We need a hand-held repeating pipette for labs that fill long rows of tubes and plates. It should be purely mechanical, with no battery. You fill a disposable 12.5 ml syringe tip once, and then every press of the thumb gives the same dose. Users want five doses, 250 µl to 1.25 ml in 250 µl steps, and at least 40 of the smallest from one filling after throwing away the first and the last press. The mean dose should be within 0.5% and the scatter within 0.5%, weighed as in ISO 8655. Viscous, foaming and volatile liquids must work too.

People hold it all day, so keep it under 120 g with an empty tip, under 350 mm long, and under 35 N at the thumb with water. The nozzle has to reach 40 mm down through an 8 mm opening. Labs run at 15 to 40 °C and wipe the handle with warm water or isopropanol; it needn't be autoclaved. Only the tip may touch the sample.

The tip is ours to design, but its head end must suit the racks and sterilising trays our customers already have: flange 26.6 mm across and 3.3 mm thick, barrel 21.8 mm just under it, piston stem 6.5 mm across and 13.2 mm proud of the flange when empty, with a groove 2 mm wide and 4.5 mm across that starts 5 mm below the stem's end. Tips are changed by a gloved hand without tools. A seated tip should stand a 20 N sideways pull, and nobody should be able to fill one that isn't properly held. Plan on 20,000 handles a year, each with one tip, and far more tips as refills. I'd like the handle to cost us under €15 and a tip under €0.25.

**Design reasoning**

**One tooth is one dose**

The tip's piston has to act directly on the liquid, because an air cushion would stretch with viscous or volatile samples. So dose accuracy becomes piston travel times bore area. All five doses are multiples of 250 µl, which suggests a toothed rack on the piston and a pawl on the thumb button: one tooth a press for 250 µl, five for 1.25 ml. A friction gripper would also step the piston, but any slip would go straight into the dose.

A filling is 12.5 ml / 250 µl = 50 teeth. The pitch then sets both bore and length. At 0.5 mm the bore would be 25.2 mm, which doesn't fit inside the 21.8 mm barrel. At 1.5 mm the travel grows from 50 to 75 mm; that lengthens the barrel, the rack and the headroom above the rack by 25 mm each, and takes the pipette to 385 mm. I take 1 mm. The bore is 17.84 mm, an area of 250 mm², and the barrel keeps almost 2 mm of wall under the flange. Total travel is 50.8 mm, with 0.8 mm left behind the last whole step.

At 0.5%, one tooth may err by 5 µm and the bore by about 0.045 mm. The bore therefore has no draft: at 0.55° its area would change by about 11% over the travel.

**Choosing the dose without touching the end of the stroke**

I could stop the button at five different depths. But each change of setting would then put the difference between two stops into the next dose. Instead every stroke ends in the same place, and the dial chooses where the pawl is let out. The pawl hangs in a carrier that slides in a long cup, the dose cam. The cup's wall keeps the pawl folded, 2 mm clear of the tooth tips, so the piston can be raised freely. Five stepped recesses in the wall, 30° apart, release it 1 mm earlier each. A recess edge only has to choose the right tooth; the fixed end sets the dose.

The stroke is 8.5 mm: 3.5 mm to reach the highest recess and swing out to its tooth, and 5 mm of drive. The pawl's edge lies 6.4 mm outboard of its pivot and 24.5 mm below it, so load turns it into the rack. At 35 N that is 35 x 6.4 / 24.5 = 9 N, which the body's front wall takes on both sides of the slider's slot.

The rack runs up beside the cam. If the cam stood above the fully raised rack, with a longer pawl reaching down, the head would move up 61 mm, and the pipette would be 371 mm long. Side by side it is 310 mm.

The return spring, 0.7 mm wire at about 0.87 N/mm, gives 6 N at rest and 13 N at the end. A sprung 3 mm ball holds the dial in its five notches.

**Filling, and staying put between presses**

A thumb slider on the rack lifts the piston. Its neck is 7.2 mm high in a 58 mm slot, so the slot's ends set the 50.8 mm. While the button returns, the pawl clicks back over the teeth and must not carry the rack with it. A small acetal shoe, pressed on the body's back rail with about 6 N, holds the rack even without a tip.

**Holding a tip that comes in sideways**

The flange slides into a 4.1 mm groove in the foot: 3.3 mm of flange, 0.46 mm of spring and 0.34 mm of room. Moulded fingers would save a piece, but polypropylene relaxes under a load that stays on for days. I use a flat horseshoe of spring steel instead. Its two toes click down in front of the flange, and its heel presses on the back rim. I estimate 24 N down on the ledge, against 10 to 15 N of hand force during filling, so with water the barrel shouldn't lift at the drawn sizes; the thinnest flange has yet to be worked out. A harder pull can raise it by the 0.34 mm of room at most.

The piston's stem could sit in a plain slot. With 0.1 mm a side to slip in, that loses 0.2 mm, or 50 µl, when the motion reverses, and the stem could slide out again. A lever presses the stem's groove onto a wedge-shaped rib instead, which takes out the play. A leaf spring snaps the lever shut. The lever has two ears that pass 1.2 mm behind ribs in the body when it is shut. Open, they stand under the ribs and stop the slider within about 3 mm.

**What 20,000 a year and €15 ask of the pieces**

At this volume moulds pay, and a machined metal tube with separate guides would add machining and fitting to every handle. One polypropylene body carries grip, finger flange, guide rails, cam shelf, foot and lever ribs; it stands isopropanol. It needs two halves, a core from each end, a front slide and small cores under the finger flange, so bores widen away from the shelf and windows lie along the pull. The cover is polypropylene too.

Acetal serves most of what slides or snaps: button, cap, dial, cam, piston holder, lever and shoe. Rack and carrier are glass-filled PBT, the rack moulded with its teeth along the pull. A tooth is 0.8 mm thick at its root and carries a 1.9 mm wide pawl: 35 N at its very tip gives 35 x 0.6 x 6 / (1.9 x 0.8²) = 104 MPa. That is about where plain acetal gives up, and roughly half of what the filled grade bears. The sharp root and repeated presses aren't in that sum, so fatigue has to be worked out before release. The slider is ABS.

The pawl is blanked from 420 stainless, hardened, and ground at its point. Flange spring and clamp leaf are stamped from 301 strip and formed with bend radii of about four thicknesses. The dose chart is die-cut film. Coil springs are wound from stainless wire. Screws, ball, dowel and the lever's two pins are bought in standard sizes.

The €0.25 tip is two mouldings with no valve and no rubber ring. The barrel is medical polypropylene; the piston is softer polyethylene with a thin lip, 0.2 mm over the bore.

**Putting it together**

Leaf and rack are screwed to the piston holder, the lever is pinned on, and drag spring and shoe go in. This group enters through the foot, and the slider snaps onto it through its slot. From above follow cam, return spring, the carrier with its pawl, detent spring, ball, dial and cover. The cover takes two barbs and one screw. Button, its screw and the cap close the head. Flange spring, chart and tip come last. The handle needs only three screws.

**Check against the brief**

- Five doses in 250 µl steps: met, at 1 to 5 teeth.
- At least 40 small doses: met, 48 of the 50 presses.
- Mean and scatter within 0.5%: to be tested by weighing. Tooth-to-tooth error in the moulded rack is the main risk.
- Viscous, foaming and volatile liquids: to be tested; the direct piston serves them.
- Under 120 g: about 105 g estimated, to be weighed.
- Under 350 mm: met, 310 mm.
- Thumb force under 35 N: about 28 N estimated at the end of a 250 µl stroke, to be tested; larger doses, with more back pressure if pressed in the same time, must still be calculated.
- 40 mm through an 8 mm opening: met; the nozzle is 44.5 mm long and about 6.4 mm across at 40 mm.
- 15 to 40 °C and wiping: most materials suit it; to be tested. ABS can craze in isopropanol, so the slider needs another plastic unless it stands wiping under load. From 20 to 40 °C the bore's area grows by about 2 x 20 x 0.00012 = 0.5%, the mean's whole limit; the bore must be sized for mid-range.
- Only the tip touches the sample: met; barrel and piston alone are wetted.
- Tip's head end: met, to the given sizes. Sterilising is open: the polyethylene piston would soften in steam at 121 °C, so we must ask the buyer which method is used.
- Tip change by a gloved hand: no tools needed; about 14 N in, to be tested.
- 20 N sideways pull: not yet met for every tip; about 25 N estimated at the drawn sizes, to be tested. It falls below 20 N once flange and groove together are more than about 0.07 mm slack, which two mouldings can easily be, and the toes may dent the flange's rim. Before release the flange spring drawn below must be reworked to hold 20 N with the thinnest flange in the widest groove; it may then take more than 14 N to push a tip in.
- No filling of a loose tip: to be tested. The ears block the slider once the lever stands 4 to 7° open; closer to shut, I rely on the leaf to snap it home.
- 20,000 a year: the processes suit it.
- €15 and €0.25: not costed. The one-piece body, the snaps and the two-piece tip serve them.

There is no lock for the remainder yet. With less than a dose left the button stops short but still expels liquid, so the user has to discard that press. Either a lock is added or the buyer agrees to this, which is still to be asked. Some air, about 0.4 ml, stays in the tip with the piston home. It acts as a small cushion; its effect on the dose must be worked out, or the room reduced.

design.py (build123d, millimetres) builds the pieces and their assembly, and ends with product, the parts list, where each made piece names the folder of its shop programs. Its other words: bodies: what moves as one, the first standing still; joins: how the copies of a body hold; joints: a tree, each at 0 in the pose drawn; after: joints that move first; holds_by: the pair that keeps a setting, or hand, or load; stops: copies that meet at the end of a range; loops: pins that close a linkage; followers: pushed along until they touch; springs: their two ends; order: each copy with the way it comes from, and how far; show: about six seconds of the product at work; stands: false if it is held, hung or bolted down; comes_out: pulls right out; along: threaded on before the wire is fixed; pushed: stays until it is moved on; bends: pressed aside as the other moves; yearly: how many are made in a year; spec: the ratings, loads, sizes and flows of such a product. Part 1 of 2:

FILE: design.py
"""Manual stepper pipette with a 12.5 ml syringe tip. The nozzle is at z = 0 and the slider faces +x."""
from functools import cache
from math import acos, asin, atan2, cos, degrees, hypot, radians, sin, tan

from build123d import *


DRAFT = 0.55  # degrees
PLAY, JOURNAL_PLAY = 0.2, 0.3  # moulded slides, a side; moulded journals, across and endwise
GATE_FLAT = 0.5  # keeps a gate's stub off the next piece
UP = (Align.CENTER, Align.CENTER, Align.MIN)
DOWN = (Align.CENTER, Align.CENTER, Align.MAX)

# Dosing
PITCH, STEPS, SETTINGS, INDEX = 1.0, 50, 5, 30  # one tooth a setting, teeth to a filling, degrees between settings
RESERVE = 0.8  # slider travel that is left after the last whole step
FILL = STEPS * PITCH + RESERVE  # the same at every setting; the first and the last press of a filling are discarded
STROKE = 8.5  # of the button
DRAWN = 20 * PITCH + RESERVE
TURN = INDEX * (SETTINGS - 1)

BORE, LIP_TIGHT = 17.84, 0.2  # the piston's lip is drawn free, this much over the bore
BARREL_D = 21.8  # under the flange; it narrows toward the nozzle by its draft
NOZZLE_L, ZERO_MARK, MARK_STEP, MARKS, MARK_ANGLE = 44.5, 48.5, 10, 6, -58
HOME_GAP, FLOOR_CONE, NOZZLE_BORE, LIP_LAND, LIP_L, HEAD_T, NOSE_L = 0.3, 0.6, (1.2, 3.4), 0.5, 1.9, 2.9, 4.5
FLANGE_Z, FLANGE_D, FLANGE_T = 114, 26.6, 3.3
STEM_D, STEM_PROUD, NECK_D, NECK_L, STEM_HEAD = 6.5, 13.2, 4.5, 2, 5
PISTON_L = FLANGE_Z + FLANGE_T + STEM_PROUD - ZERO_MARK

# Body, from the foot's underside
FOOT_R, FOOT_H, LEDGE, CEILING, MOUTH_X, MOUTH_H = 16.5, 14.5, 5.5, 9.6, 9, 45
LEAD_IN, THROAT, PILLAR_Y, CEILING_RISE = 1.5, 22.6, 14.6, 10  # at the mouth; the ceiling rises in degrees
GRIP_R, FRONT, FRONT_HALF = 14.2, 16.7, 12.2
GROOVES, GROOVE_Z, GROOVE_STEP, GROOVE_ARC = 16, 58.5, 6.4, 204
WINDOW_Z, WINDOW_TOP, SIDE_WINDOW, BACK_WINDOW = 3.5, 10, (-1.5, 5.7), (-13.8, -7.1)
LEVER_SLOT, LEVER_SLOT_TOP, SLIDER_SLOT, SLIDER_SLOT_Z = 9.4, 76.5, 11, (96.5, 154.5)
FLARE_Z, FLARE_R = 154, 12
RIM_R, RIM_BACK, RIM_Z, RIM_WALL, RIM_EDGE, TRAY, BODY_H = 24, 34, 167.3, 1.6, 0.8, 169, 171.5
SHELF, SHELF_T, JOURNAL_D, RAIL_R = 108, 2, 8, 10.3
BAR_X, BAR_Y, BAR_DROP = (4.2, 5.4), 8.4, 7.4  # ribs that bar an open lever; they end this far under its lowest pivot
CHART_Z, CHART_H, CHART_ARC, CHART_T = 18.5, 29.5, 194, 0.2

# Head
COVER_H, COVER_T, BRIM_T, DIAL_GAP_X = 11.8, 1.4, 1.6, 13.5
DOME_BASE, DOME_TOP = (21.7, 27.8), (17, 23.2)  # radius at the front, length to the back
GUIDE_D, GUIDE_DROP, HEAD_SCREW_X = 15.4, 3.5, -22.8
BARB, BARB_ARC, BARB_T, BARB_ANGLE = 0.4, 20, 0.9, 32
READ_X, READ_SIZE = -13.7, (3.8, 5)
DIAL_R, DIAL_TOP_R, DIAL_H, DIAL_T, DIAL_RIBS = 19.5, 15.6, 8.2, 1.6, 48
DETENT_R, DETENT_BALL, DETENT_DROP, DETENT_BOSS_R, DETENT_FLOOR = 14.6, 3, 0.6, 2.5, 7.5  # the bore's floor is from the ball's centre; ball, track and the cam's seat are greased
BUTTON_D, BUTTON_H, BUTTON_STEM_D, FLUTES, CAP_H = 19.7, 20.2, 11.1, 12, 3.8
CAP_SEAT_R, CAP_BEAD, CAP_BARB_ARC = 8.2, 0.4, 20

# Cam, carrier and pawl
CAM_R, CAM_WALL, CAM_FLOOR, KEY_W, EDGE_BREAK = 9, 1.2, 2, 3.4, 0.5
CARRIER_L, FIN_R, FIN_T, RETURN_SEAT = 59, 7.4, 2, 15
LUG_Y, LUG_L, LUG_H = 4.4, 1.8, 1
PAWL_X, PAWL_Z, PAWL_L, PAWL_T, PAWL_RAMP, PAWL_EYE = 5.2, 26, 24.5, 1.9, 30, 3.6
PAWL_BACK, PAWL_HEEL, PAWL_LAND, PAWL_NOSE = 1, 1.3, 0.15, 2.8
PAWL_SPRING_DROP, PAWL_SPRING_X, CHEEKS_W, PAWL_PIN_L = 7, -3.2, 8, 12
RELEASE = 1.8  # from a recess's edge down to its tooth: midway between missing it and catching the next

# Carriage, from the end of the piston's stem
RACK_X, RACK_T, RACK_W, RACK_Z, RACK_L, TOOTH_H, TRACK_W = 14, 3, 14, 14, 82, 0.6, 4
HOLDER_W, HOLDER_Z, BLOCK_Z, SEAT_X, SEAT_Z, RACK_SCREW_Z = 11.2, -10.5, (12.3, 32.5), 4.5, 23.5, 27.9
SEAT_T, BAR_T, STEM_PLAY, WEDGE, OVERTRAVEL = 2.4, 1.6, 0.25, 12, 0.6
DRAG_Z, DRAG_D, DRAG_L, DRAG_FLOOR, DRAG_RAMP = 11, 6, 8.5, 1.6, 1.2
PIVOT_X, PIVOT_Z, CROSS_ARM, OPEN = -3, 5, 11.5, 42
FORK_W, FORK_X, FORK_Z, WEB_X, HANDLE_W = 16, 16.6, (-16.5, -5.5), 13.5, 8.4  # from the pivot
HANDLE = (((28.4, -31.4), 1.8), ((31.2, -25.4), 2), ((23.8, -18.8), 16), ((19.4, -5.5), 3.5))  # corners and their radii
EAR_R, EAR_T, EAR_W, EAR_BACK, EAR_GAP = 12, 1.8, 19, -1.2, 1.2  # the lever's ears, from the pivot
LEAF_T, LEAF_W, LEAF_TOP, LEAF_RAMP, LEAF_FLANK, LEAF_PRESS = 0.76, 11, 30.8, 30, 53, 0.55
SLIDER_W, SLIDER_L, SLIDER_T, SLIDER_REACH, SLIDER_NECK = 16, 24.5, 5.8, 11.7, 12
BLADE_T, BLADE_Y, TONGUE_H, HOOK, CATCH_T, KEY_FIT = 1.5, 4.3, 5.2, 0.4, 1.5, 0.05  # the slider's key and two hooks in the rack

# Flange spring
SHOE_T, SHOE_R, SHOE_OUT, FULCRUM_X = 0.46, 9.2, 12.9, -0.5
TAIL_X, TAIL_W, SLIT_H, HEEL_X, HEEL_BEND = -14.7, 5, 1.3, -10.6, 7
TOE_X, TOE_Y, TOE_DIP, TOE_FLANK, TOE_RAMP, TOE_L = 4, (12, 14.3), 1.6, 35, 35, 4.1
SHOE_LEG_X, FLAG_PLAY = (-1, 1.3), 0.3  # the legs stand at the fulcrum, with room to rock in their windows

# Screws for plastics, and coil springs as wire, outside, active coils, free length, fitted length
SCREW_D, SCREW_L, PILOT_D, PILOT_L, CLEAR_D, CLAMPED, PIN_D, TIGHT, SLIP = 2.2, 9.5, 1.75, 8.2, 2.6, 2, 2.5, 0.02, 0.06
RETURN_SPRING = (0.7, 6.4, 13, 30, RETURN_SEAT + STROKE)
DETENT_SPRING = (0.4, 2.9, 9, 8.2, 6.4)  # the ball sits down in its end coil
DRAG_SPRING = (0.6, 4, 9, 10.9, 8.9)


def polar(length, angle):
    return Vector(length * cos(radians(angle)), length * sin(radians(angle)))


# Heights in the product
BODY_Z = FLANGE_Z - LEDGE
CAM_Z = BODY_Z + SHELF
CARRIER_Z = CAM_Z + CAM_FLOOR + STROKE
COVER_Z = BODY_Z + TRAY
DIAL_Z = COVER_Z + COVER_H - COVER_T - PLAY - DIAL_H
CAM_L = DIAL_Z + DIAL_H - DIAL_T - JOURNAL_PLAY - CAM_Z
BUTTON_Z = CARRIER_Z + CARRIER_L
DETENT_Z = DIAL_Z - DETENT_BALL / 2 + DETENT_DROP
HOLDER_LOW = FLANGE_Z + FLANGE_T + STEM_PROUD
HOLDER_NOW = HOLDER_LOW + DRAWN
SLIDER_LOW = BODY_Z + SLIDER_SLOT_Z[0] + SLIDER_NECK
SLIDER_NECK_H = SLIDER_SLOT_Z[1] - SLIDER_SLOT_Z[0] - FILL  # the slot's ends stop the neck both ways
KEY_DROP = SLIDER_NECK - SLIDER_NECK_H / 2
KEY_Z = SLIDER_LOW - KEY_DROP - HOLDER_LOW - RACK_Z
LAST_TOOTH = CARRIER_Z + PAWL_Z - PAWL_L - STROKE  # where every stroke leaves the pawl's edge

# The pawl is drawn as it sits in a tooth, and rests folded against the cam's wall
PAWL_REACH = RACK_X - RACK_T + TOOTH_H - PAWL_X
PAWL_REST_X = (CAM_R**2 - (PAWL_T / 2) ** 2) ** 0.5 + (CARRIER_Z - CAM_Z) * tan(radians(DRAFT)) - 0.05
FOLD = degrees(atan2(PAWL_REACH, PAWL_L) - asin((PAWL_REST_X - PAWL_X) / hypot(PAWL_REACH, PAWL_L)))
PAWL_LEAN = degrees(atan2(PAWL_BACK + PAWL_HEEL, PAWL_L))
PAWL_SPRING = (0.3, 2.4, 11, 10.2, round(PAWL_X - PAWL_BACK - PAWL_SPRING_DROP * tan(radians(FOLD - PAWL_LEAN)) - PAWL_SPRING_X, 1))

# The leaf's flank drives the cross pin on until the lever's pad bears on the stem; past the hump its ramp lifts the lever open
CROSS = polar(CROSS_ARM, -OPEN / 2)
LEAF_R = 4.5 * LEAF_T
HUMP = Vector(PIVOT_X, PIVOT_Z) + CROSS - polar((PIN_D + LEAF_T) / 2 + LEAF_R - LEAF_PRESS, -LEAF_FLANK)
KNEE = HUMP + polar(LEAF_R / cos(radians(LEAF_RAMP + LEAF_FLANK) / 2), (LEAF_RAMP - LEAF_FLANK) / 2)
LEAF_X = SEAT_X + LEAF_T / 2
LEAF_PATH = [Vector(LEAF_X, LEAF_TOP), Vector(LEAF_X, KNEE.Y + (KNEE.X - LEAF_X) / tan(radians(LEAF_RAMP))), KNEE, KNEE + polar(4.4, -90 - LEAF_FLANK)]
LEAF_FORK_W, LEAF_FORK_Z = 5.8, 8

# The flange spring's centre line, from the ceiling: tail, heel, flat arms, and the toes that drop in front of the flange; they are drawn free, into its edge
TAIL = Vector(TAIL_X, -SHOE_T / 2 - (HEEL_X - TAIL_X) * tan(radians(HEEL_BEND)))
TOE = Vector(TOE_X + TOE_DIP / tan(radians(TOE_FLANK)), -SHOE_T / 2 - TOE_DIP)
SHOE_PATH = [TAIL, Vector(HEEL_X, -SHOE_T / 2), Vector(TOE_X, -SHOE_T / 2), TOE, TOE + polar(TOE_L, TOE_RAMP)]
SHOE_BEND_R = 4.5 * SHOE_T
SHOE_LEG_Y, SHOE_LEG_H = SHOE_OUT + SHOE_BEND_R, CEILING - LEDGE - PLAY
SHOE_FLAG_X, SHOE_FLAG_H = SIDE_WINDOW[1] - FLAG_PLAY, 1.5


def d_section(z, radius, front, half, corner, back=0):
    """A round back with straight flanks that lean in to a flat front."""
    lean = degrees(atan2(half, front + back) + acos(radius / hypot(front + back, half)))
    start = polar(radius, lean) - Vector(back, 0)
    with BuildSketch() as section:
        with BuildLine():
            ThreePointArc(start, (-back - radius, 0), (start.X, -start.Y))
            FilletPolyline((start.X, -start.Y), (front, -half), (front, half), start, radius=corner)
        make_face()
    return section.face().moved(Pos(Z=z))


def oval(z, radius, back):
    """Round at the front, drawn out to the back."""
    with BuildSketch() as section:
        with BuildLine():
            CenterArc((0, 0), radius, -90, 180)
            EllipticalCenterArc((0, 0), back, radius, start_angle=90, arc_size=180)
        make_face()
    return section.face().moved(Pos(Z=z))


def horseshoe(z, radius, front, spread=0):
    with BuildSketch() as section:
        with BuildLine():
            CenterArc((0, 0), radius, 90, 180)
            Polyline((0, -radius), (front, -radius - spread), (front, radius + spread), (0, radius))
        make_face()
    return section.face().moved(Pos(Z=z))


def pad(x0, x1, width, z0, z1, y=0, draft=DRAFT):
    """A block along x that narrows from x0 to x1."""
    with BuildPart() as block:
        with BuildSketch(Plane.YZ.offset(x0)):
            with Locations((y, (z0 + z1) / 2)):
                Rectangle(width, z1 - z0)
        extrude(amount=x1 - x0, taper=draft)
    return block.part


def turned(points, arc=360, middle=0):
    """A profile of (radius, z) turned about z."""
    with BuildPart() as solid:
        with BuildSketch(Plane.XZ.rotated((0, 0, middle - arc / 2 if arc < 360 else middle))):
            Polygon(*points, align=None)
        revolve(axis=Axis.Z, revolution_arc=arc)
    return solid.part


def slope(length):
    return length * tan(radians(DRAFT))


def flare(z, radius, out, front, half, corner):
    """The grip's section where it has spread toward the finger flange."""
    return d_section(z, radius + 0.55 * out, front, half + 0.25 * out, corner, 0.45 * out)


def flange_room(z0, z1):
    """The outline that takes the tip's flange; it widens toward the mouth."""
    radius = FLANGE_D / 2 + PLAY
    side = [(0, radius), (3.5, PILLAR_Y), (MOUTH_X - 1, PILLAR_Y + slope(MOUTH_X)), (MOUTH_X + 1, PILLAR_Y + 1)]
    with BuildPart() as room:
        with BuildSketch(Plane.XY.offset(z0)):
            Circle(radius)
            Polygon(*[(x, -y) for x, y in side], *side[::-1], align=None)
        extrude(amount=z1 - z0)
    return room.part


def flange_groove():
    """Ledge and ceiling lead the flange in; the ceiling rises over the spring's toes, and a slit holds its tail"""
    x, rise = MOUTH_X - LEAD_IN, (MOUTH_X - LEAD_IN - FULCRUM_X) * tan(radians(CEILING_RISE))
    with BuildPart() as groove:
        with BuildSketch(Plane.XZ):
            Polygon((-FOOT_R, LEDGE), (x, LEDGE), (x + 2 * LEAD_IN, LEDGE - 2 * LEAD_IN), (x + 2 * LEAD_IN, CEILING + rise + LEAD_IN * 1.5), (x, CEILING + rise), (FULCRUM_X, CEILING), (-FOOT_R, CEILING), align=None)
        extrude(amount=FOOT_R, both=True)
        add(flange_room(0, FOOT_H), mode=Mode.INTERSECT)
        with Locations((TAIL_X - PLAY, 0, CEILING)):
            Box(3, TAIL_W + 2 * PLAY, SLIT_H, align=(Align.MIN, Align.CENTER, Align.MAX))
    return groove.part


def screw_recess():
    """Under the finger flange, for the cover's screw"""
    return Pos(HEAD_SCREW_X, 0, TRAY - CLAMPED) * Solid.make_cone(2.3, 2.3 + slope(7), 7, Plane.XY.reverse())


def barb_windows():
    """Their upper edges catch the cover's barbs. They are open under the rim's front for the mould"""
    edge, low, lip = RIM_R - RIM_WALL, RIM_Z - 3, TRAY + BARB_T + 0.05
    return [turned([(edge - 0.9, low), (edge + BARB + 0.1, low), (edge + BARB, lip), (edge - 0.8, lip)], BARB_ARC + 4, side * BARB_ANGLE) for side in (-1, 1)]


@cache
def body_skin():
    with BuildPart() as windows:
        for (x0, x1), top in ((SIDE_WINDOW, WINDOW_TOP), (BACK_WINDOW, CEILING)):
            with BuildSketch(Plane.XZ.offset(5)):
                with Locations(((x0 + x1) / 2, (WINDOW_Z + top) / 2)):
                    Rectangle(x1 - x0, top - WINDOW_Z)
            extrude(amount=FOOT_R)
        mirror(about=Plane.XZ)
        add(flange_room(0, FOOT_H), mode=Mode.SUBTRACT)
        with Locations((SIDE_WINDOW[0], 0, 0)):  # a sill for the spring's legs
            Box(MOUTH_X, 2 * SHOE_LEG_Y + 1, LEDGE, align=(Align.MIN, Align.CENTER, Align.MIN), mode=Mode.SUBTRACT)
    with BuildPart() as finger_flange:
        loft([oval(RIM_Z - 1.8, RIM_R - 3, RIM_BACK - 9), oval(RIM_Z, RIM_R, RIM_BACK), oval(BODY_H, RIM_R, RIM_BACK)], ruled=True)
        fillet(finger_flange.edges().filter_by_position(Axis.Z, RIM_Z - 0.1, RIM_Z + 0.1) + finger_flange.edges().group_by(Axis.Z)[-1], RIM_EDGE)
    with BuildPart() as skin:
        extrude(horseshoe(0, FOOT_R, FRONT), FOOT_H, dir=(0, 0, 1))
        fillet(skin.edges().group_by(Axis.Z)[-1].sort_by(Axis.X)[:-1], 2.2)
        fillet(skin.edges().group_by(Axis.Z)[0].sort_by(Axis.X)[:-1], 0.6)
        extrude(d_section(CEILING, GRIP_R, FRONT, FRONT_HALF, 3), FLARE_Z - CEILING, dir=(0, 0, 1))
        loft([flare(FLARE_Z + polar(FLARE_R, a).Y, GRIP_R, FLARE_R - polar(FLARE_R, a).X, FRONT, FRONT_HALF, 3) for a in range(0, 76, 15)])
        add(finger_flange.part)
        # Grip grooves, with round ends
        with BuildSketch(Plane.XZ.rotated((0, 0, 180 - GROOVE_ARC / 2))):
            with Locations([(GRIP_R + 0.4, GROOVE_Z + k * GROOVE_STEP) for k in range(GROOVES)]):
                Circle(0.85)
        revolve(axis=Axis.Z, revolution_arc=GROOVE_ARC, mode=Mode.SUBTRACT)
        with Locations([polar(GRIP_R + 0.4, 180 + side * GROOVE_ARC / 2) + (0, 0, GROOVE_Z + k * GROOVE_STEP) for k in range(GROOVES) for side in (-1, 1)]):
            Sphere(0.9, rotation=(0, 90, 0), mode=Mode.SUBTRACT)
        # The mouth takes the tip, the slots pass lever and slider
        with BuildSketch(Plane.XZ) as mouth:
            Polygon((MOUTH_X, -1), (FRONT + 1, -1), (FRONT + 1, MOUTH_H + 9), (FRONT - 0.3, MOUTH_H + 3), (MOUTH_X, MOUTH_H), align=None)
            fillet(mouth.vertices().sort_by_distance((FRONT, MOUTH_H + 3))[0], 3)
        extrude(amount=FOOT_R + 1, both=True, mode=Mode.SUBTRACT)
        for width, (z0, z1) in ((LEVER_SLOT, (MOUTH_H, LEVER_SLOT_TOP)), (SLIDER_SLOT, SLIDER_SLOT_Z)):
            with Locations((FRONT, 0, z0)):
                Box(8, width, z1 - z0, align=UP, mode=Mode.SUBTRACT)
        add([flange_groove(), windows.part, screw_recess(), *barb_windows()], mode=Mode.SUBTRACT)
    return skin.part


@cache
def lower_bore():
    """Under the shelf, with the barrel's way in, five straight rails for the carriage and two ribs that bar an open lever"""
    top, radius, front = SHELF - SHELF_T, RAIL_R + PLAY, RACK_X + 2 * PLAY
    grow = slope(top + 1)
    with BuildPart() as bore:
        loft([d_section(-1, radius + grow, front + grow, 9.2 + grow, 1 + grow), d_section(top, radius, front, 9.2, 1)], ruled=True)
        add(turned([(FOOT_R - 3.4, -1), (FOOT_R - 1.8, -1), (FOOT_R - 2, 2), (FOOT_R - 3.2, 2)], 200, 180))  # cores the ledge
        side = [(0, THROAT / 2), (MOUTH_X - LEAD_IN, THROAT / 2), (MOUTH_X + LEAD_IN, THROAT / 2 + LEAD_IN)]
        with BuildSketch(Plane.XY.offset(LEDGE + 1)):
            Polygon(*[(x, -y) for x, y in side], *side[::-1], align=None)
        extrude(amount=-LEDGE - 2, taper=-DRAFT)
        for angle in (90, 180, 270):
            add(turned([(RAIL_R + 1.5, CEILING + 1), (RAIL_R + 1.5, top), (RAIL_R, top), (RAIL_R, 2 * CEILING)], 12, angle), mode=Mode.SUBTRACT)
        with Locations([(RACK_X + PLAY + 1, side * (RACK_W / 2 - 0.7), MOUTH_H) for side in (-1, 1)]):
            Box(2, 1.4, top - MOUTH_H, align=UP, mode=Mode.SUBTRACT)
        shoulder = HOLDER_LOW + PIVOT_Z - BAR_DROP - BODY_Z
        with Locations([(sum(BAR_X) / 2, side * (BAR_Y + 2), shoulder) for side in (-1, 1)]):
            Box(BAR_X[1] - BAR_X[0], 4, top - shoulder, align=UP, mode=Mode.SUBTRACT)
    return bore.part


@cache
def upper_bore():
    """Over the shelf, with the shelf's holes, the detent's boss and the tray for the cover"""
    radius, front = 11.4, RACK_X + PLAY
    rows = ((SHELF, 0), (FLARE_Z + 4, 0), (FLARE_Z + 9, 3), (FLARE_Z + 12.5, 7), (TRAY, 7))
    with BuildPart() as bore:
        loft([flare(z, radius + slope(z - SHELF), out, front + slope(z - SHELF), 9.6 + slope(z - SHELF), 1.2) for z, out in rows], ruled=True)
        extrude(oval(TRAY, RIM_R - RIM_WALL, RIM_BACK - RIM_WALL), BODY_H + 1 - TRAY, dir=(0, 0, 1))
        boss_top = DIAL_Z - 0.3 - BODY_Z
        with Locations((-DETENT_R, 0, boss_top)):
            Cone(DETENT_BOSS_R + slope(14), DETENT_BOSS_R, 14, align=DOWN, mode=Mode.SUBTRACT)
            Cylinder((DETENT_BALL + PLAY) / 2, boss_top + BODY_Z - DETENT_Z + DETENT_FLOOR, align=DOWN)
        with Locations((0, 0, SHELF)):
            Cylinder((JOURNAL_D + JOURNAL_PLAY) / 2, SHELF_T, align=DOWN)
        with Locations((front, 0, SHELF)):
            Box(RACK_T + JOURNAL_PLAY, RACK_W + 2 * PLAY, SHELF_T, align=(Align.MAX, Align.CENTER, Align.MAX))
        with Locations((HEAD_SCREW_X, 0, TRAY)):
            Cylinder(CLEAR_D / 2, CLAMPED, align=DOWN)
    return bore.part


def make_body():
    with BuildPart() as body:
        add(body_skin())
        add([lower_bore(), upper_bore()], mode=Mode.SUBTRACT)
    return body.part


def dial_gap():
    """Where the cover is cut back to show the dial."""
    with BuildPart() as gap:
        with BuildSketch(Plane.XZ):
            Polygon((DIAL_GAP_X + 0.4, BRIM_T), (RIM_R, BRIM_T), (RIM_R, COVER_H + 1), (DIAL_GAP_X - 0.3, COVER_H + 1), align=None)
        extrude(amount=RIM_R, both=True)
    return gap.part


def make_head_cover():
    ceiling, bore = COVER_H - COVER_T, BUTTON_STEM_D / 2 + PLAY
    with BuildPart() as room:
        loft([oval(z, r - wall, back - wall) for z, (r, back), wall in ((0, DOME_BASE, 1.5), (BRIM_T, DOME_BASE, 1.55), (ceiling, DOME_TOP, 1))], ruled=True)
        with BuildSketch():  # screw boss
            with Locations((HEAD_SCREW_X, 0)):
                Circle(2.3)
                Rectangle(5, 1, align=(Align.MAX, Align.CENTER))
        extrude(amount=ceiling, taper=-DRAFT, mode=Mode.SUBTRACT)
    with BuildPart() as cover:
        loft([oval(BRIM_T, *DOME_BASE), oval(COVER_H, *DOME_TOP)], ruled=True)
        fillet(cover.edges().group_by(Axis.Z)[-1], 1.5)
        extrude(oval(0, RIM_R - RIM_WALL - 0.1, RIM_BACK - RIM_WALL - 0.1), BRIM_T, dir=(0, 0, 1))
        for side in (-1, 1):  # barbs that snap under the rim
            edge = RIM_R - RIM_WALL
            add(turned([(edge - 1, 0), (edge - 0.1, 0), (edge + BARB - 0.02, BARB_T - 0.3), (edge + BARB - 0.02, BARB_T), (edge - 1, BARB_T)], BARB_ARC, side * BARB_ANGLE))
        add([room.part, dial_gap()], mode=Mode.SUBTRACT)
        # The guide carries the dial outside and the button inside; its slots key and stop the carrier
        add(turned([(0, -GUIDE_DROP), (GUIDE_D / 2 - slope(14), -GUIDE_DROP), (GUIDE_D / 2, ceiling), (0, ceiling)]))
        with Locations((0, 0, COVER_H)):
            Cone(bore + slope(COVER_H + GUIDE_DROP), bore, COVER_H + GUIDE_DROP, align=DOWN, mode=Mode.SUBTRACT)
        with BuildSketch(Plane.YZ.rotated((0, 0, 90))):
            with Locations((0, BUTTON_Z - COVER_Z)):
                Trapezoid(FIN_T + 0.5, 13, 90 - DRAFT, align=(Align.CENTER, Align.MAX))
        extrude(amount=GUIDE_D / 2 + 1, both=True, mode=Mode.SUBTRACT)
        with BuildSketch(Plane.XY.offset(COVER_H)), Locations((READ_X, 0)):
            RectangleRounded(*READ_SIZE, 1.4)
        extrude(amount=-COVER_T, mode=Mode.SUBTRACT)
        with Locations((HEAD_SCREW_X, 0, 0)):
            Cylinder(PILOT_D / 2, PILOT_L, align=UP, mode=Mode.SUBTRACT)
        with Locations((RIM_WALL - RIM_BACK, 0, 0)):  # flat for the gate
            Box(2 * GATE_FLAT, RIM_R, BRIM_T, align=UP, mode=Mode.SUBTRACT)
    return cover.part


def cam_key(play=0):
    """The dial's tapered key, from its root; with play, the cam's keyway"""
    with BuildPart() as key:
        with BuildSketch(), Locations((0, CAM_R + 1)):
            Rectangle(KEY_W + play, 2.8 + 4 * play)
        extrude(amount=-4.6 - 2 * play, taper=4)
    return key.part


def make_dial():
    web, bore, hub = DIAL_H - DIAL_T, (GUIDE_D + JOURNAL_PLAY) / 2, CAM_R + slope(CAM_L - CAM_FLOOR) - JOURNAL_PLAY / 2
    cone = degrees(atan2(DIAL_R - DIAL_TOP_R, DIAL_H))
    with BuildPart() as dial:
        add(turned([(bore, DIAL_H), (DIAL_TOP_R, DIAL_H), (DIAL_R, 0), (DIAL_R - 1.9, 0), (DIAL_TOP_R - 1.2, web), (hub, web), (hub - slope(web), 0), (bore + slope(DIAL_H), 0)]))
        with PolarLocations((DIAL_R + DIAL_TOP_R) / 2 + 0.25, DIAL_RIBS, 180 / DIAL_RIBS), Locations((0, 0, DIAL_H / 2)):
            Cylinder(0.7, DIAL_H + 3, rotation=(0, -cone, 0), mode=Mode.SUBTRACT)
        # Key for the cam, detent track and its two end lugs
        add(Pos(Z=web) * cam_key())
        boss, lug, (inner, outer) = degrees(asin(DETENT_BOSS_R / DETENT_R)), 12, (DETENT_R - 0.8, DETENT_R + 0.8)
        add(turned([(inner, 0), (outer, 0), (outer + 0.1, web - 1), (DETENT_R, web + 0.5), (inner - 0.1, web + 0.5)], TURN + 2 * (boss + lug), 180 - TURN / 2))
        for side in (-1, 1):
            add(turned([(inner + 0.02, -1.5), (outer - 0.02, -1.5), (outer, 0), (inner, 0)], lug, 180 - TURN / 2 + side * (TURN / 2 + boss + lug / 2)))
        notch = DETENT_DROP + DETENT_BALL / 2 * (1 / cos(radians(35)) - 1)
        for k in range(SETTINGS):
            with BuildSketch(Plane.YZ.rotated((0, 0, 180 - k * INDEX)).offset(DETENT_R)):
                Polygon((0, notch), (-notch / tan(radians(35)), 0), (notch / tan(radians(35)), 0), align=None)
            extrude(amount=1.2, both=True, mode=Mode.SUBTRACT)
            # One to five ticks come under the cover's window
            with Locations(Rot(Z=-k * INDEX) * Pos(READ_X, 0, DIAL_H)), GridLocations(0, 0.9, 1, k + 1):
                Box(2, 0.4, 0.25, align=DOWN, mode=Mode.SUBTRACT)
    return dial.part


def cam_recesses():
    """Each setting lets the pawl out one tooth earlier; the edges are broken to lie on its ramp."""
    with BuildPart() as recesses:
        for k in range(SETTINGS):
            edge = LAST_TOOTH + (k + 1) * PITCH + RELEASE - CAM_Z
            add(turned([(CAM_R - 0.9, 0), (CAM_R + 2, 0), (CAM_R + 2, edge), (CAM_R + EDGE_BREAK, edge), (CAM_R - 0.15, edge + (EDGE_BREAK + 0.15) * tan(radians(PAWL_RAMP + FOLD / 2)))], INDEX * (SETTINGS - k), -INDEX * (SETTINGS - 1 + k) / 2))
        with BuildSketch():  # the opening's two sides lean
            Polygon((0, 0), *[polar(4 * CAM_R, angle) for angle in (-TURN - INDEX / 2, -TURN / 2, INDEX / 2)], align=None)
        extrude(amount=edge + 1, taper=3, mode=Mode.INTERSECT)
    return recesses.part


def cam_keyway():
    return Pos(Z=CAM_L) * cam_key(0.15)


def make_dose_cam():
    """The return spring holds it down on the shelf, in which its journal turns."""
    top, journal = CAM_R + slope(CAM_L - CAM_FLOOR), JOURNAL_D / 2
    with BuildPart() as cam:
        add(turned([(0, CAM_FLOOR + 4.5), (1, CAM_FLOOR + 4.5), (1.1, 0), (journal - 1.5, 0), (journal - 1.4, -SHELF_T), (journal - 0.5, -SHELF_T), (journal, 0.5 - SHELF_T), (journal, 0),
                    (CAM_R + CAM_WALL, 0), (top + CAM_WALL + 0.02, CAM_L), (top, CAM_L), (CAM_R, CAM_FLOOR), (2.35, CAM_FLOOR), (2.25, CAM_FLOOR + 5), (1.5, CAM_FLOOR + 6), (0, CAM_FLOOR + 6)]))
        add([cam_recesses(), cam_keyway()], mode=Mode.SUBTRACT)
    return cam.part


def make_pawl_carrier():
    cheek, slit, guide = PAWL_Z + 5.7, PAWL_T + 0.3, BUTTON_STEM_D / 2
    with BuildPart() as carrier:
        add(turned([(0, 0), (CAM_R - 0.15, 0), (CAM_R - 0.15, 1.8), (5.2, 2.2), (5.2, RETURN_SEAT + 1.6), (0, RETURN_SEAT + 2)]))
        with Locations((0, CAM_R, 0)):
            Box(CAM_R, 2 * GATE_FLAT, 3, align=UP, mode=Mode.SUBTRACT)
        add([pad(0, x, CHEEKS_W, RETURN_SEAT + 1, cheek) for x in (-5, 8)])
        # Cross-shaped shank; the wide fins run in the cover's slots
        with BuildSketch(Plane.XY.offset(cheek - 1)):
            Rectangle(FIN_T, 2 * FIN_R)
            Polygon(*[(x * guide, y * (FIN_T / 2 - abs(x) * slope(guide))) for x, y in ((-1, -1), (0, -1), (1, -1), (1, 1), (0, 1), (-1, 1))], align=None)
            Circle(FIN_R, mode=Mode.INTERSECT)
        extrude(amount=CARRIER_L - cheek + 1)
        with Locations((0, 0, CARRIER_L)):
            Cone(2.4, 2.6, PILOT_L + 1.5, align=DOWN)
            Cylinder(PILOT_D / 2, PILOT_L, align=DOWN, mode=Mode.SUBTRACT)
            with GridLocations(0, 2 * LUG_Y, 1, 2):  # the button can't turn on its screw
                Box(FIN_T, LUG_L, LUG_H, align=UP)
        Cone(RETURN_SPRING[1] / 2 + 0.25 + slope(RETURN_SEAT), RETURN_SPRING[1] / 2 + 0.25, RETURN_SEAT, align=UP, mode=Mode.SUBTRACT)
        # Slit for the pawl, deeper behind its eye
        add([pad(CAM_R, 1.2, slit + 0.12, -1, cheek - 1.5), pad(CAM_R, -3.2, slit + 0.12, PAWL_Z - 4, cheek - 1.5)], mode=Mode.SUBTRACT)
        with Locations(Plane.YZ.offset(PAWL_SPRING_X)), Locations((0, PAWL_Z - PAWL_SPRING_DROP)):
            Cylinder(PAWL_SPRING[1] / 2 + 0.15, 12, align=UP, mode=Mode.SUBTRACT)
        with Locations(Plane.XZ), Locations((PAWL_X, PAWL_Z)):  # a slip fit: the cam's wall keeps the long pin in both cheeks
            Cylinder((PIN_D + SLIP) / 2, 10, mode=Mode.SUBTRACT)
    return carrier.part


PAWL_EDGE = [(PAWL_REACH, -PAWL_L), (PAWL_REACH, PAWL_LAND - PAWL_L)]
PAWL_ARM = [(-PAWL_BACK, 0), (PAWL_HEEL, -PAWL_L), *PAWL_EDGE, (PAWL_REACH - PAWL_NOSE, PAWL_LAND - PAWL_L + PAWL_NOSE * tan(radians(PAWL_RAMP))), (2.2, 0)]
PAWL_HOLE = PIN_D + 0.15


def pawl_outline():
    with BuildSketch() as outline:
        Polygon(*PAWL_ARM, align=None)
        Circle(PAWL_EYE)
        fillet([v for v in outline.vertices() if -PAWL_EYE < v.Y < -1 or v.X < PAWL_REACH and v.Y < 3 - PAWL_L], 1)
    return outline.face()


def make_pawl():
    with BuildPart() as pawl:
        with BuildSketch():
            add(pawl_outline())
            Circle(PAWL_HOLE / 2, mode=Mode.SUBTRACT)
        extrude(amount=PAWL_T)
    return pawl.part


def make_button():
    stem, head, top = BUTTON_STEM_D / 2, BUTTON_D / 2, BUTTON_H
    with BuildPart() as button:
        with BuildSketch(Plane.XZ) as profile:
            Polygon((CLEAR_D / 2, 0), (stem - slope(14), 0), (stem, 13.6), (head - 0.8, 15.2), (head, top), (CAP_SEAT_R, top),
                    (CAP_SEAT_R, top - 1.25), (CAP_SEAT_R + CAP_BEAD, top - 1.5), (CAP_SEAT_R + CAP_BEAD, top - 2), (CAP_SEAT_R - 0.3, top - 3.3), (3.8, 15), (3.8 - slope(14), CLAMPED), (CLEAR_D / 2, CLAMPED), align=None)
            fillet([v for v in profile.vertices() if v.X == stem], 1.5)
        revolve(axis=Axis.Z)
        with PolarLocations(head - 0.15, FLUTES, 9), Locations((0, 0, top - 2.5)):
            Cylinder(0.45, 7, rotation=(0, degrees(atan2(0.8, 5)), 0), mode=Mode.SUBTRACT)
        with GridLocations(0, 2 * LUG_Y + 1, 1, 2):  # notches for the carrier's lugs
            Box(FIN_T + PLAY, LUG_L + 1 + 2 * PLAY, LUG_H + PLAY, align=UP, mode=Mode.SUBTRACT)
    return button.part


def make_button_cap():
    head, seat, barb = BUTTON_D / 2, CAP_SEAT_R - 0.05, CAP_SEAT_R + CAP_BEAD - 0.07
    with BuildPart() as cap:
        with BuildSketch(Plane.XZ) as profile:
            with BuildLine():
                crown = TangentArc((0, CAP_H), (head - 0.1, CAP_H - 1.3), tangent=(1, 0))
                under = TangentArc((0, CAP_H - 1.6), (seat - 1.2, CAP_H - 2.3), tangent=(1, 0))
                Polyline(crown @ 1, (head, 0), (seat, 0), (seat, -1.3), (seat - 0.1, -2.6), (seat - 1.1, -2.6), under @ 1)
                Line(under @ 0, crown @ 0)
            make_face()
            fillet(profile.vertices().sort_by_distance(crown @ 1)[0], 1)
        revolve(axis=Axis.Z)
        for side in (-1, 1):  # two short barbs, over which the button's rim bends oval
            add(turned([(seat - 0.5, -1.3), (seat, -1.3), (barb, -1.75), (barb, -1.9), (seat - 0.1, -2.6), (seat - 0.5, -2.6)], CAP_BARB_ARC, side * 90))
    return cap.part


def key_pocket():
    """In the rack, for the slider's middle blade."""
    return Pos(Z=KEY_Z) * Box(CATCH_T, BLADE_T + 2 * KEY_FIT, TONGUE_H + 2 * KEY_FIT, align=(Align.MAX, Align.CENTER, Align.CENTER), mode=Mode.PRIVATE)


def make_rack():
    """From the middle of its lower end, on the face that shows in the slots."""
    top, screw, foot = LAST_TOOTH - RESERVE - HOLDER_LOW - RACK_Z, RACK_SCREW_Z - RACK_Z, SEAT_X + LEAF_T - RACK_X
    root = TOOTH_H - RACK_T
    with BuildPart() as rack:
        Box(RACK_T, RACK_W, RACK_L, align=(Align.MAX, Align.CENTER, Align.MIN))
        # The teeth run on above the last step: with less than a dose left, they stop the button short
        with BuildSketch(Plane.XZ):
            with Locations([(0, top + k * PITCH) for k in range(-STEPS - 1, SETTINGS + 2)]):
                Polygon((-RACK_T, 0), (root, 0), (root, 0.2), (-RACK_T, PITCH - 0.15), align=None)
        extrude(amount=TRACK_W / 2, both=True, mode=Mode.SUBTRACT)
        with BuildSketch(Plane.YZ.offset(-RACK_T)):
            with Locations((0, screw)):
                Circle(2.7)
                Rectangle(RACK_W, BAR_T)
        extrude(amount=foot + RACK_T, taper=DRAFT)
        with Locations(Plane.YZ.offset(foot)), Locations((0, screw)):
            Cylinder(PILOT_D / 2, SCREW_L - SEAT_T, align=UP, mode=Mode.SUBTRACT)
        # A pocket for the slider's key, and a stepped window for each of its hooks
        add(key_pocket(), mode=Mode.SUBTRACT)
        outer, width = BLADE_Y + BLADE_T / 2 - HOOK + KEY_FIT, BLADE_T + 3 * KEY_FIT
        for x, wider in ((0, 0), (-CATCH_T, HOOK + 0.1)):
            with Locations([(x, side * (outer + (wider - width) / 2), KEY_Z) for side in (-1, 1)]):
                Box(RACK_T, width + wider, TONGUE_H + 2 * KEY_FIT, align=(Align.MAX, Align.CENTER, Align.CENTER), mode=Mode.SUBTRACT)
    return rack.part


def slider_shell(wall):
    """The slider's outside, or the room that lies a wall inside it."""
    half = SLIDER_W / 2 - wall
    with BuildPart() as shell:
        with BuildSketch(Plane.XZ) as side:
            Polygon((0, -wall), (0, wall - SLIDER_L), (SLIDER_T - wall, wall + 0.4 - SLIDER_L), (SLIDER_T - wall, 0.6 * wall - 7.4),
                    (SLIDER_REACH - wall, 0.7 * wall - 4), (SLIDER_REACH - wall, -wall - 0.2), align=None)
            fillet([v for v in side.vertices() if v.X > 0], 2.1 - wall)
        extrude(amount=SLIDER_W, both=True)
        with BuildSketch(Plane.XY.offset(1)):
            Polygon((-1, -half), (SLIDER_REACH + 1, 0.4 - half), (SLIDER_REACH + 1, half - 0.4), (-1, half), align=None)
        extrude(amount=-SLIDER_L - 2, mode=Mode.INTERSECT)
        fillet([e for e in shell.edges() if abs(e.center().Y) > 1 and e.center().X > 0.1], 1.9 - wall)
    return shell.part


def make_filling_slider():
    neck, blades = RACK_X - FRONT - PLAY, (-BLADE_Y, 0, BLADE_Y)
    low, top = -SLIDER_NECK, SLIDER_NECK_H - SLIDER_NECK
    inner, outer, catch, end = BLADE_Y - BLADE_T / 2, BLADE_Y + BLADE_T / 2 - HOOK, neck - CATCH_T - KEY_FIT, neck - RACK_T + 0.1
    with BuildPart() as hollow:
        add(slider_shell(1.6))
        add([pad(neck, SLIDER_REACH, BLADE_T, low, top, y, draft=-DRAFT) for y in blades], mode=Mode.SUBTRACT)
    with BuildPart() as slider:
        add(slider_shell(0))
        add(hollow.part, mode=Mode.SUBTRACT)
        # The neck is three blades that stand on the rack. The middle one keys into it; the outer two snap through it, and let go when pinched from the open head
        add([pad(neck, 1, BLADE_T, low, top, y, draft=-DRAFT) for y in blades])
        with BuildSketch(Plane.XY.offset(-KEY_DROP)):
            Polygon((neck, inner), (neck, outer), (catch, outer), (catch, outer + HOOK), (catch - 0.3, outer + HOOK), (end, outer - 0.15), (end, inner), align=None)
            mirror(about=Plane.YZ.rotated((0, 0, 90)))
            with Locations((neck, 0)):
                Trapezoid(BLADE_T, CATCH_T - 0.1, 90 - DRAFT, rotation=90, align=(Align.CENTER, Align.MIN))
        extrude(amount=TONGUE_H / 2, both=True)
        # Thumb grooves
        with Locations(Plane.YZ.offset(SLIDER_T)), Locations((0, -15.5)), GridLocations(0, 2.2, 1, 6):
            Box(10, 1, 0.8, mode=Mode.SUBTRACT)
    return slider.part


def holder_pockets():
    """What is cored out from the back: screw recess, drag bore and the room round the pivot."""
    with BuildPart() as pockets:
        add(pad(-RAIL_R, SEAT_X - SEAT_T, 12.6, DRAG_Z + DRAG_D / 2 + 1.7, RACK_SCREW_Z + 2.6))
        add([pad(-RAIL_R, 0.6, 2.8, BLOCK_Z[0] + 1.7, RACK_SCREW_Z + 2.6, side * 5.9) for side in (-1, 1)])
        add([pad(-RAIL_R, 0.6, 2.2, 2.1, DRAG_Z - DRAG_D / 2 - 1.2, side * 2.5) for side in (-1, 1)])
        with Locations(Plane.YZ.offset(DRAG_FLOOR + DRAG_SPRING[4] - RAIL_R)), Locations((0, DRAG_Z)):
            Cone(DRAG_D / 2 + 0.05 + slope(RAIL_R + 1), DRAG_D / 2 + 0.05, RAIL_R + 1, align=DOWN)
    return pockets.part


def stem_cradle():
    """Open to the front. Its rib is a wedge: the lever presses the stem's groove onto both flanks, which leaves no end play."""
    head, crest, middle = STEM_D / 2 + STEM_PLAY, NECK_D / 2 + STEM_PLAY, -STEM_HEAD - NECK_L / 2
    root, land = (NECK_L / 2 + (r - STEM_D / 2) * tan(radians(WEDGE)) for r in (head, crest))
    side = [(head, HOLDER_Z), (head, middle - root), (crest, middle - land), (crest, middle + land), (head, middle + root), (head, GATE_FLAT)]
    with BuildPart() as cradle:
        for x, wider in ((0, 0), (WEB_X, 0.2)):
            with BuildSketch(Plane.YZ.offset(x)):
                Polygon(*[(r + wider, z) for r, z in side], *[(-r - wider, z) for r, z in side[::-1]], align=None)
        loft(ruled=True)
        add(turned([(0, HOLDER_Z), *side, (0, GATE_FLAT)], 180, 180))
        with BuildSketch(Plane.XZ):  # the rib's lead-in draws the stem to its height
            for way in (-1, 1):
                Polygon((0.3, middle + way * (root + 0.05)), (2.6, middle + way * (root + 0.05)), (2.6, middle + way * 0.3), align=None)
        extrude(amount=head, both=True)
    return cradle.part


def make_piston_holder():
    low, top = BLOCK_Z
    with BuildPart() as holder:
        add([pad(0, x, 2 * RAIL_R + 1, low - 0.1, top) for x in (-RAIL_R, 2.5)])
        with Locations(Plane.YZ), Locations((0, DRAG_Z)):
            Cone(DRAG_D / 2 + 1.5, DRAG_D / 2 + 1.7, RAIL_R, align=DOWN)
        Cylinder(RAIL_R - PLAY, 2 * top + 2, mode=Mode.INTERSECT)
        add([pad(0, -5.6, HOLDER_W, HOLDER_Z, low + 1), pad(0, 2.5, HOLDER_W, HOLDER_Z, low + 1)])
        add(pad(0, PIVOT_X + WEB_X - OVERTRAVEL, HOLDER_W, HOLDER_Z, HOLDER_Z + 3))  # stops the lever only when no stem is in
        add(pad(0, RACK_X - RACK_T - 0.1, RACK_W + 1.4, low - 0.1, top))
        # Seat for leaf and rack, with room below it for the leaf to give; its walls key the rack's bar and back the rack
        add(pad(RACK_X, SEAT_X + PLAY, 2 * RACK_W, RACK_SCREW_Z - BAR_T / 2 - 0.13, RACK_SCREW_Z + BAR_T / 2 + 0.13), mode=Mode.SUBTRACT)
        add([pad(RACK_X, SEAT_X, LEAF_W + 0.55, low - 1, LEAF_TOP + 0.3), pad(RACK_X, SEAT_X - 1, LEAF_W + 0.55, low - 1, SEAT_Z)], mode=Mode.SUBTRACT)
        add([holder_pockets(), stem_cradle()], mode=Mode.SUBTRACT)
        with Locations(Plane.YZ), Locations((0, RACK_SCREW_Z)):
            Cylinder(CLEAR_D / 2, SEAT_X, align=UP, mode=Mode.SUBTRACT)
        with Locations(Plane.XZ), Locations((PIVOT_X, PIVOT_Z)):
            Cylinder((PIN_D - TIGHT) / 2, FORK_W, mode=Mode.SUBTRACT)
    return holder.part


def make_drag_shoe():
    """A cup over the drag spring. Its flat face rubs on the back rail, and its cone rides over the foot's edges on the way in."""
    r, bore = DRAG_D / 2, DRAG_SPRING[1] / 2 + 0.05
    return turned([(0, 0), (r - DRAG_RAMP, 0), (r - slope(DRAG_L), DRAG_RAMP), (r, DRAG_L), (bore + slope(DRAG_L), DRAG_L), (bore, DRAG_FLOOR), (0, DRAG_FLOOR)])


def lever_pockets():
    """The room between the cheeks, and the slot that splits the pad and cores the handle"""
    with BuildPart() as slot:
        with BuildSketch(Plane.XZ):
            Polygon((-4, -5.4), (WEB_X, -5.7), (WEB_X + 0.5, -7.8), (17.6, -8.1), (21.8, -20), (28.6, -26.2), (27.8, -27.8), (-4, -28.4), align=None)
        extrude(amount=2, both=True)
        add(pad(-4, 30, 2.4, -30, 0), mode=Mode.INTERSECT)
    return pad(-4, WEB_X, HOLDER_W + 0.65, FORK_Z[0] - 1, 5), slot.part


def make_clamp_lever():
    """From its pivot."""
    bottom, top = FORK_Z
    between_cheeks, slot = lever_pockets()
    with BuildPart() as handle:
        with BuildSketch(Plane.XZ) as side:
            Polygon((WEB_X, top), (WEB_X, bottom), (FORK_X, bottom), *[point for point, _ in HANDLE], align=None)
            for point, radius in HANDLE:
                fillet(side.vertices().sort_by_distance(point)[0], radius)
        extrude(amount=HANDLE_W / 2, both=True)
        fillet([e for e in handle.edges() if abs(e.center().Y) > HANDLE_W / 2 - 0.1 and e.center().X > FORK_X], 1.6)
    with BuildPart() as lever:
        with BuildSketch(Plane.XZ) as cheek:
            Polygon((-2.9, -0.7), (EAR_BACK - 0.6, -EAR_R - EAR_T - 0.6), (5, bottom), (FORK_X, bottom), (FORK_X, top), (12.5, -1.6), (1, 2.8), align=None)
            Circle(3)
            with Locations(CROSS):
                Circle(3.2)
        extrude(amount=FORK_W / 2, both=True, taper=DRAFT)
        # Unless the lever is shut, its ears stand under the body's ribs and the slider can't rise
        with BuildSketch(Plane.XZ):
            Circle(EAR_R + EAR_T)
            Circle(EAR_R, mode=Mode.SUBTRACT)
            with Locations((EAR_BACK, 0)):
                Rectangle(BAR_X[0] - EAR_GAP - PIVOT_X - EAR_BACK, 2 * EAR_R, align=(Align.MIN, Align.MAX), mode=Mode.INTERSECT)
        extrude(amount=EAR_W / 2, both=True)
        add(between_cheeks, mode=Mode.SUBTRACT)
        add(handle.part)
        # A split pad presses the stem into its cradle
        add(pad(WEB_X, (STEM_D**2 / 4 - 1.2) ** 0.5 - TIGHT - PIVOT_X, LEAF_FORK_W - 0.9, -10.3, -6))
        add(slot, mode=Mode.SUBTRACT)
        with Locations(Plane.XZ):
            Cylinder((PIN_D + PLAY) / 2, FORK_W, mode=Mode.SUBTRACT)
            with Locations(CROSS):
                Cylinder((PIN_D - TIGHT) / 2, FORK_W, mode=Mode.SUBTRACT)
    return lever.part


def strip(path, thickness, radius, width):
    """Sheet bent along a centre line in x and z."""
    with BuildPart() as bent:
        with BuildSketch(Plane.XZ):
            with BuildLine():
                FilletPolyline(*path, radius=radius)
            trace(line_width=thickness)
        extrude(amount=width / 2, both=True)
    return bent.part


def make_clamp_leaf():
    with BuildPart() as leaf:
        add(strip(LEAF_PATH, LEAF_T, LEAF_R, LEAF_W))
        with Locations((SEAT_X, 0, LEAF_FORK_Z)):
            Box(12, LEAF_FORK_W, 10, align=DOWN, mode=Mode.SUBTRACT)
        with Locations(Plane.YZ.offset(SEAT_X)), Locations((0, RACK_SCREW_Z)):
            Cylinder(CLEAR_D / 2, 2, mode=Mode.SUBTRACT)
    return leaf.part


def shoe_plan():
    """The flange spring from above, without its legs."""
    (inner, outer), end, relief = TOE_Y, MOUTH_X + 2, SHOE_LEG_X[1] + 0.8
    with BuildSketch() as plan:
        add(horseshoe(0, SHOE_OUT, end))
        Rectangle(-TAIL_X, TAIL_W, align=(Align.MAX, Align.CENTER))
        with Locations((relief, 0)):
            Rectangle(end - relief, 2 * outer, align=(Align.MIN, Align.CENTER))
        add(horseshoe(0, SHOE_R, end), mode=Mode.SUBTRACT)
        side = [(SHOE_LEG_X[1], SHOE_R), (TOE_X + 0.6, inner), (end, inner)]
        Polygon(*[(x, -y) for x, y in side], *side[::-1], align=None, mode=Mode.SUBTRACT)
    return plan.face()

def make_flange_spring():
    """A horseshoe that rocks where the ceiling starts to rise. Its toes click over the flange's edge and press it down and home, which levers its heel onto the flange's back rim.
    Its legs snap into the foot's side windows."""
    (x0, x1), y = SHOE_LEG_X, SHOE_LEG_Y
    leg = strip([(SHOE_OUT - 1, -SHOE_T / 2), (y, -SHOE_T / 2), (y, -SHOE_LEG_H)], SHOE_T, SHOE_BEND_R, x1 - x0)
    with BuildPart() as spring:
        add(strip(SHOE_PATH, SHOE_T, SHOE_BEND_R, 2 * FOOT_R))
        extrude(shoe_plan(), 4, both=True, mode=Mode.INTERSECT)
        with Locations([Pos((x0 + x1) / 2, 0) * Rot(Z=side * 90) for side in (-1, 1)]):
            add(leg)
        with Locations([(x1, side * y, -SHOE_LEG_H) for side in (-1, 1)]):
            Box(SHOE_FLAG_X - x1, SHOE_T, SHOE_FLAG_H, align=(Align.MIN, Align.CENTER, Align.MIN))
    return spring.part


def make_dose_chart():
    return turned([(GRIP_R, 0), (GRIP_R + CHART_T, 0), (GRIP_R + CHART_T, CHART_H), (GRIP_R, CHART_H)], CHART_ARC, 180)


def barrel_r(z):
    return BARREL_D / 2 - slope(FLANGE_Z - z)


def make_tip_barrel():
    """Its marks face +x."""
    bore, flange, rim, floor = BORE / 2, FLANGE_D / 2, FLANGE_Z + FLANGE_T, ZERO_MARK - HOME_GAP
    (outlet, inlet), shoulder, web = (d / 2 for d in NOZZLE_BORE), floor - 1.4, rim - 1.4
    with BuildPart() as barrel:
        with BuildSketch(Plane.XZ) as profile:
            Polygon((outlet, 0), (1.45, 0), (3.05, NOZZLE_L - 7), (3.6, NOZZLE_L + 1.4), (barrel_r(shoulder), shoulder),
                    (barrel_r(web), web), (flange - 1.3, web), (flange - 1.2, FLANGE_Z), (flange, FLANGE_Z), (flange, rim),  # the flange is cored from below
                    (bore + 0.5, rim), (bore, rim - 1.5), (bore, floor), (inlet + 0.4, floor - FLOOR_CONE), (inlet, floor - 2 * FLOOR_CONE), align=None)
            fillet(profile.vertices().sort_by_distance((barrel_r(shoulder), shoulder))[0], 2)
            fillet(profile.vertices().sort_by_distance((1.45, 0))[0], 0.5)
            fillet(profile.vertices().group_by(Axis.X)[-1], 0.2)
        revolve(axis=Axis.Z)
        # A dot at every 2.5 ml
        with Locations([Plane.YZ.offset(barrel_r(z) - 0.2) * Pos(0, z) for z in (ZERO_MARK + 0.5 + k * MARK_STEP for k in range(MARKS))]):
            Cone(0.4, 0.9, 0.5, align=UP, mode=Mode.SUBTRACT)
    return barrel.part


def make_tip_piston():
    """From its sealing lip. The crown follows the barrel's floor, and its nose enters the nozzle."""
    lip, rod, stem, neck, top = (BORE + LIP_TIGHT) / 2, BORE / 2 - 0.6, STEM_D / 2, PISTON_L - STEM_HEAD, PISTON_L
    collar, nose = top - STEM_PROUD - 0.8, NOZZLE_BORE[1] / 2 - 0.35
    with BuildPart() as piston:
        with BuildSketch(Plane.XY.offset(HEAD_T - 0.5)):
            Rectangle(2 * rod, 1.4)
            Polygon(*[(x * (0.75 - abs(y) * slope(rod)), y * rod) for x, y in ((-1, -1), (1, -1), (1, 0), (1, 1), (-1, 1), (-1, 0))], align=None)
        extrude(amount=collar - HEAD_T - 0.5)
        add(turned([(0, -NOSE_L), (nose - 0.3, -NOSE_L), (nose, -2 * FLOOR_CONE), (nose + 0.4, -FLOOR_CONE), (lip - 2.05, -0.15), (lip - 2, LIP_L), (lip - 1.1, LIP_L), (lip - 0.85, 0),
                    (lip, 0), (lip, LIP_LAND), (lip - 0.15, LIP_LAND), (lip - 0.3, LIP_L), (lip - 0.32, HEAD_T - 0.1), (0, HEAD_T)]))
        add(turned([(0, collar - 2), (rod + 0.1, collar - 1.7), (rod + 0.1, collar - 0.2), (stem, collar), (stem, neck - NECK_L), (NECK_D / 2, neck - NECK_L), (NECK_D / 2, neck), (stem, neck),
                    (stem, top - 0.4), (stem - 0.4, top), (1.15, top), (1, collar), (0, collar)]))
    return piston.part


def make_spring(sizes):
    """The room that a coil takes as fitted"""
    wire, outside, _, _, fitted = sizes
    return turned([(outside / 2 - wire, 0), (outside / 2, 0), (outside / 2, fitted), (outside / 2 - wire, fitted)])


def make_screw():
    r, length = SCREW_D / 2, SCREW_L
    return turned([(0, -length), (0.2, -length), (r, 1.76 - length), (r, 0), (2.1, 0), (2.1, 1.06), (1.4, 1.83), (0, 1.83)])


def make_pin(d, length):
    with BuildPart() as pin:
        Cylinder(d / 2, length, align=UP)
        chamfer(pin.edges().filter_by(GeomType.CIRCLE), d / 10)
    return pin.part


def make_ball(d):
    with BuildPart() as ball:
        Sphere(d / 2)
    return ball.part


PAWL_AT = (PAWL_X, 0, CARRIER_Z + PAWL_Z)
PIVOT_AT = (PIVOT_X, 0, HOLDER_NOW + PIVOT_Z)
PAWL_SPRING_AT = Vector(PAWL_SPRING_X, 0, CARRIER_Z + PAWL_Z - PAWL_SPRING_DROP)
DETENT_SPRING_AT = Vector(-DETENT_R, 0, DETENT_Z - DETENT_FLOOR)
SLIDER_Z = SLIDER_LOW + DRAWN
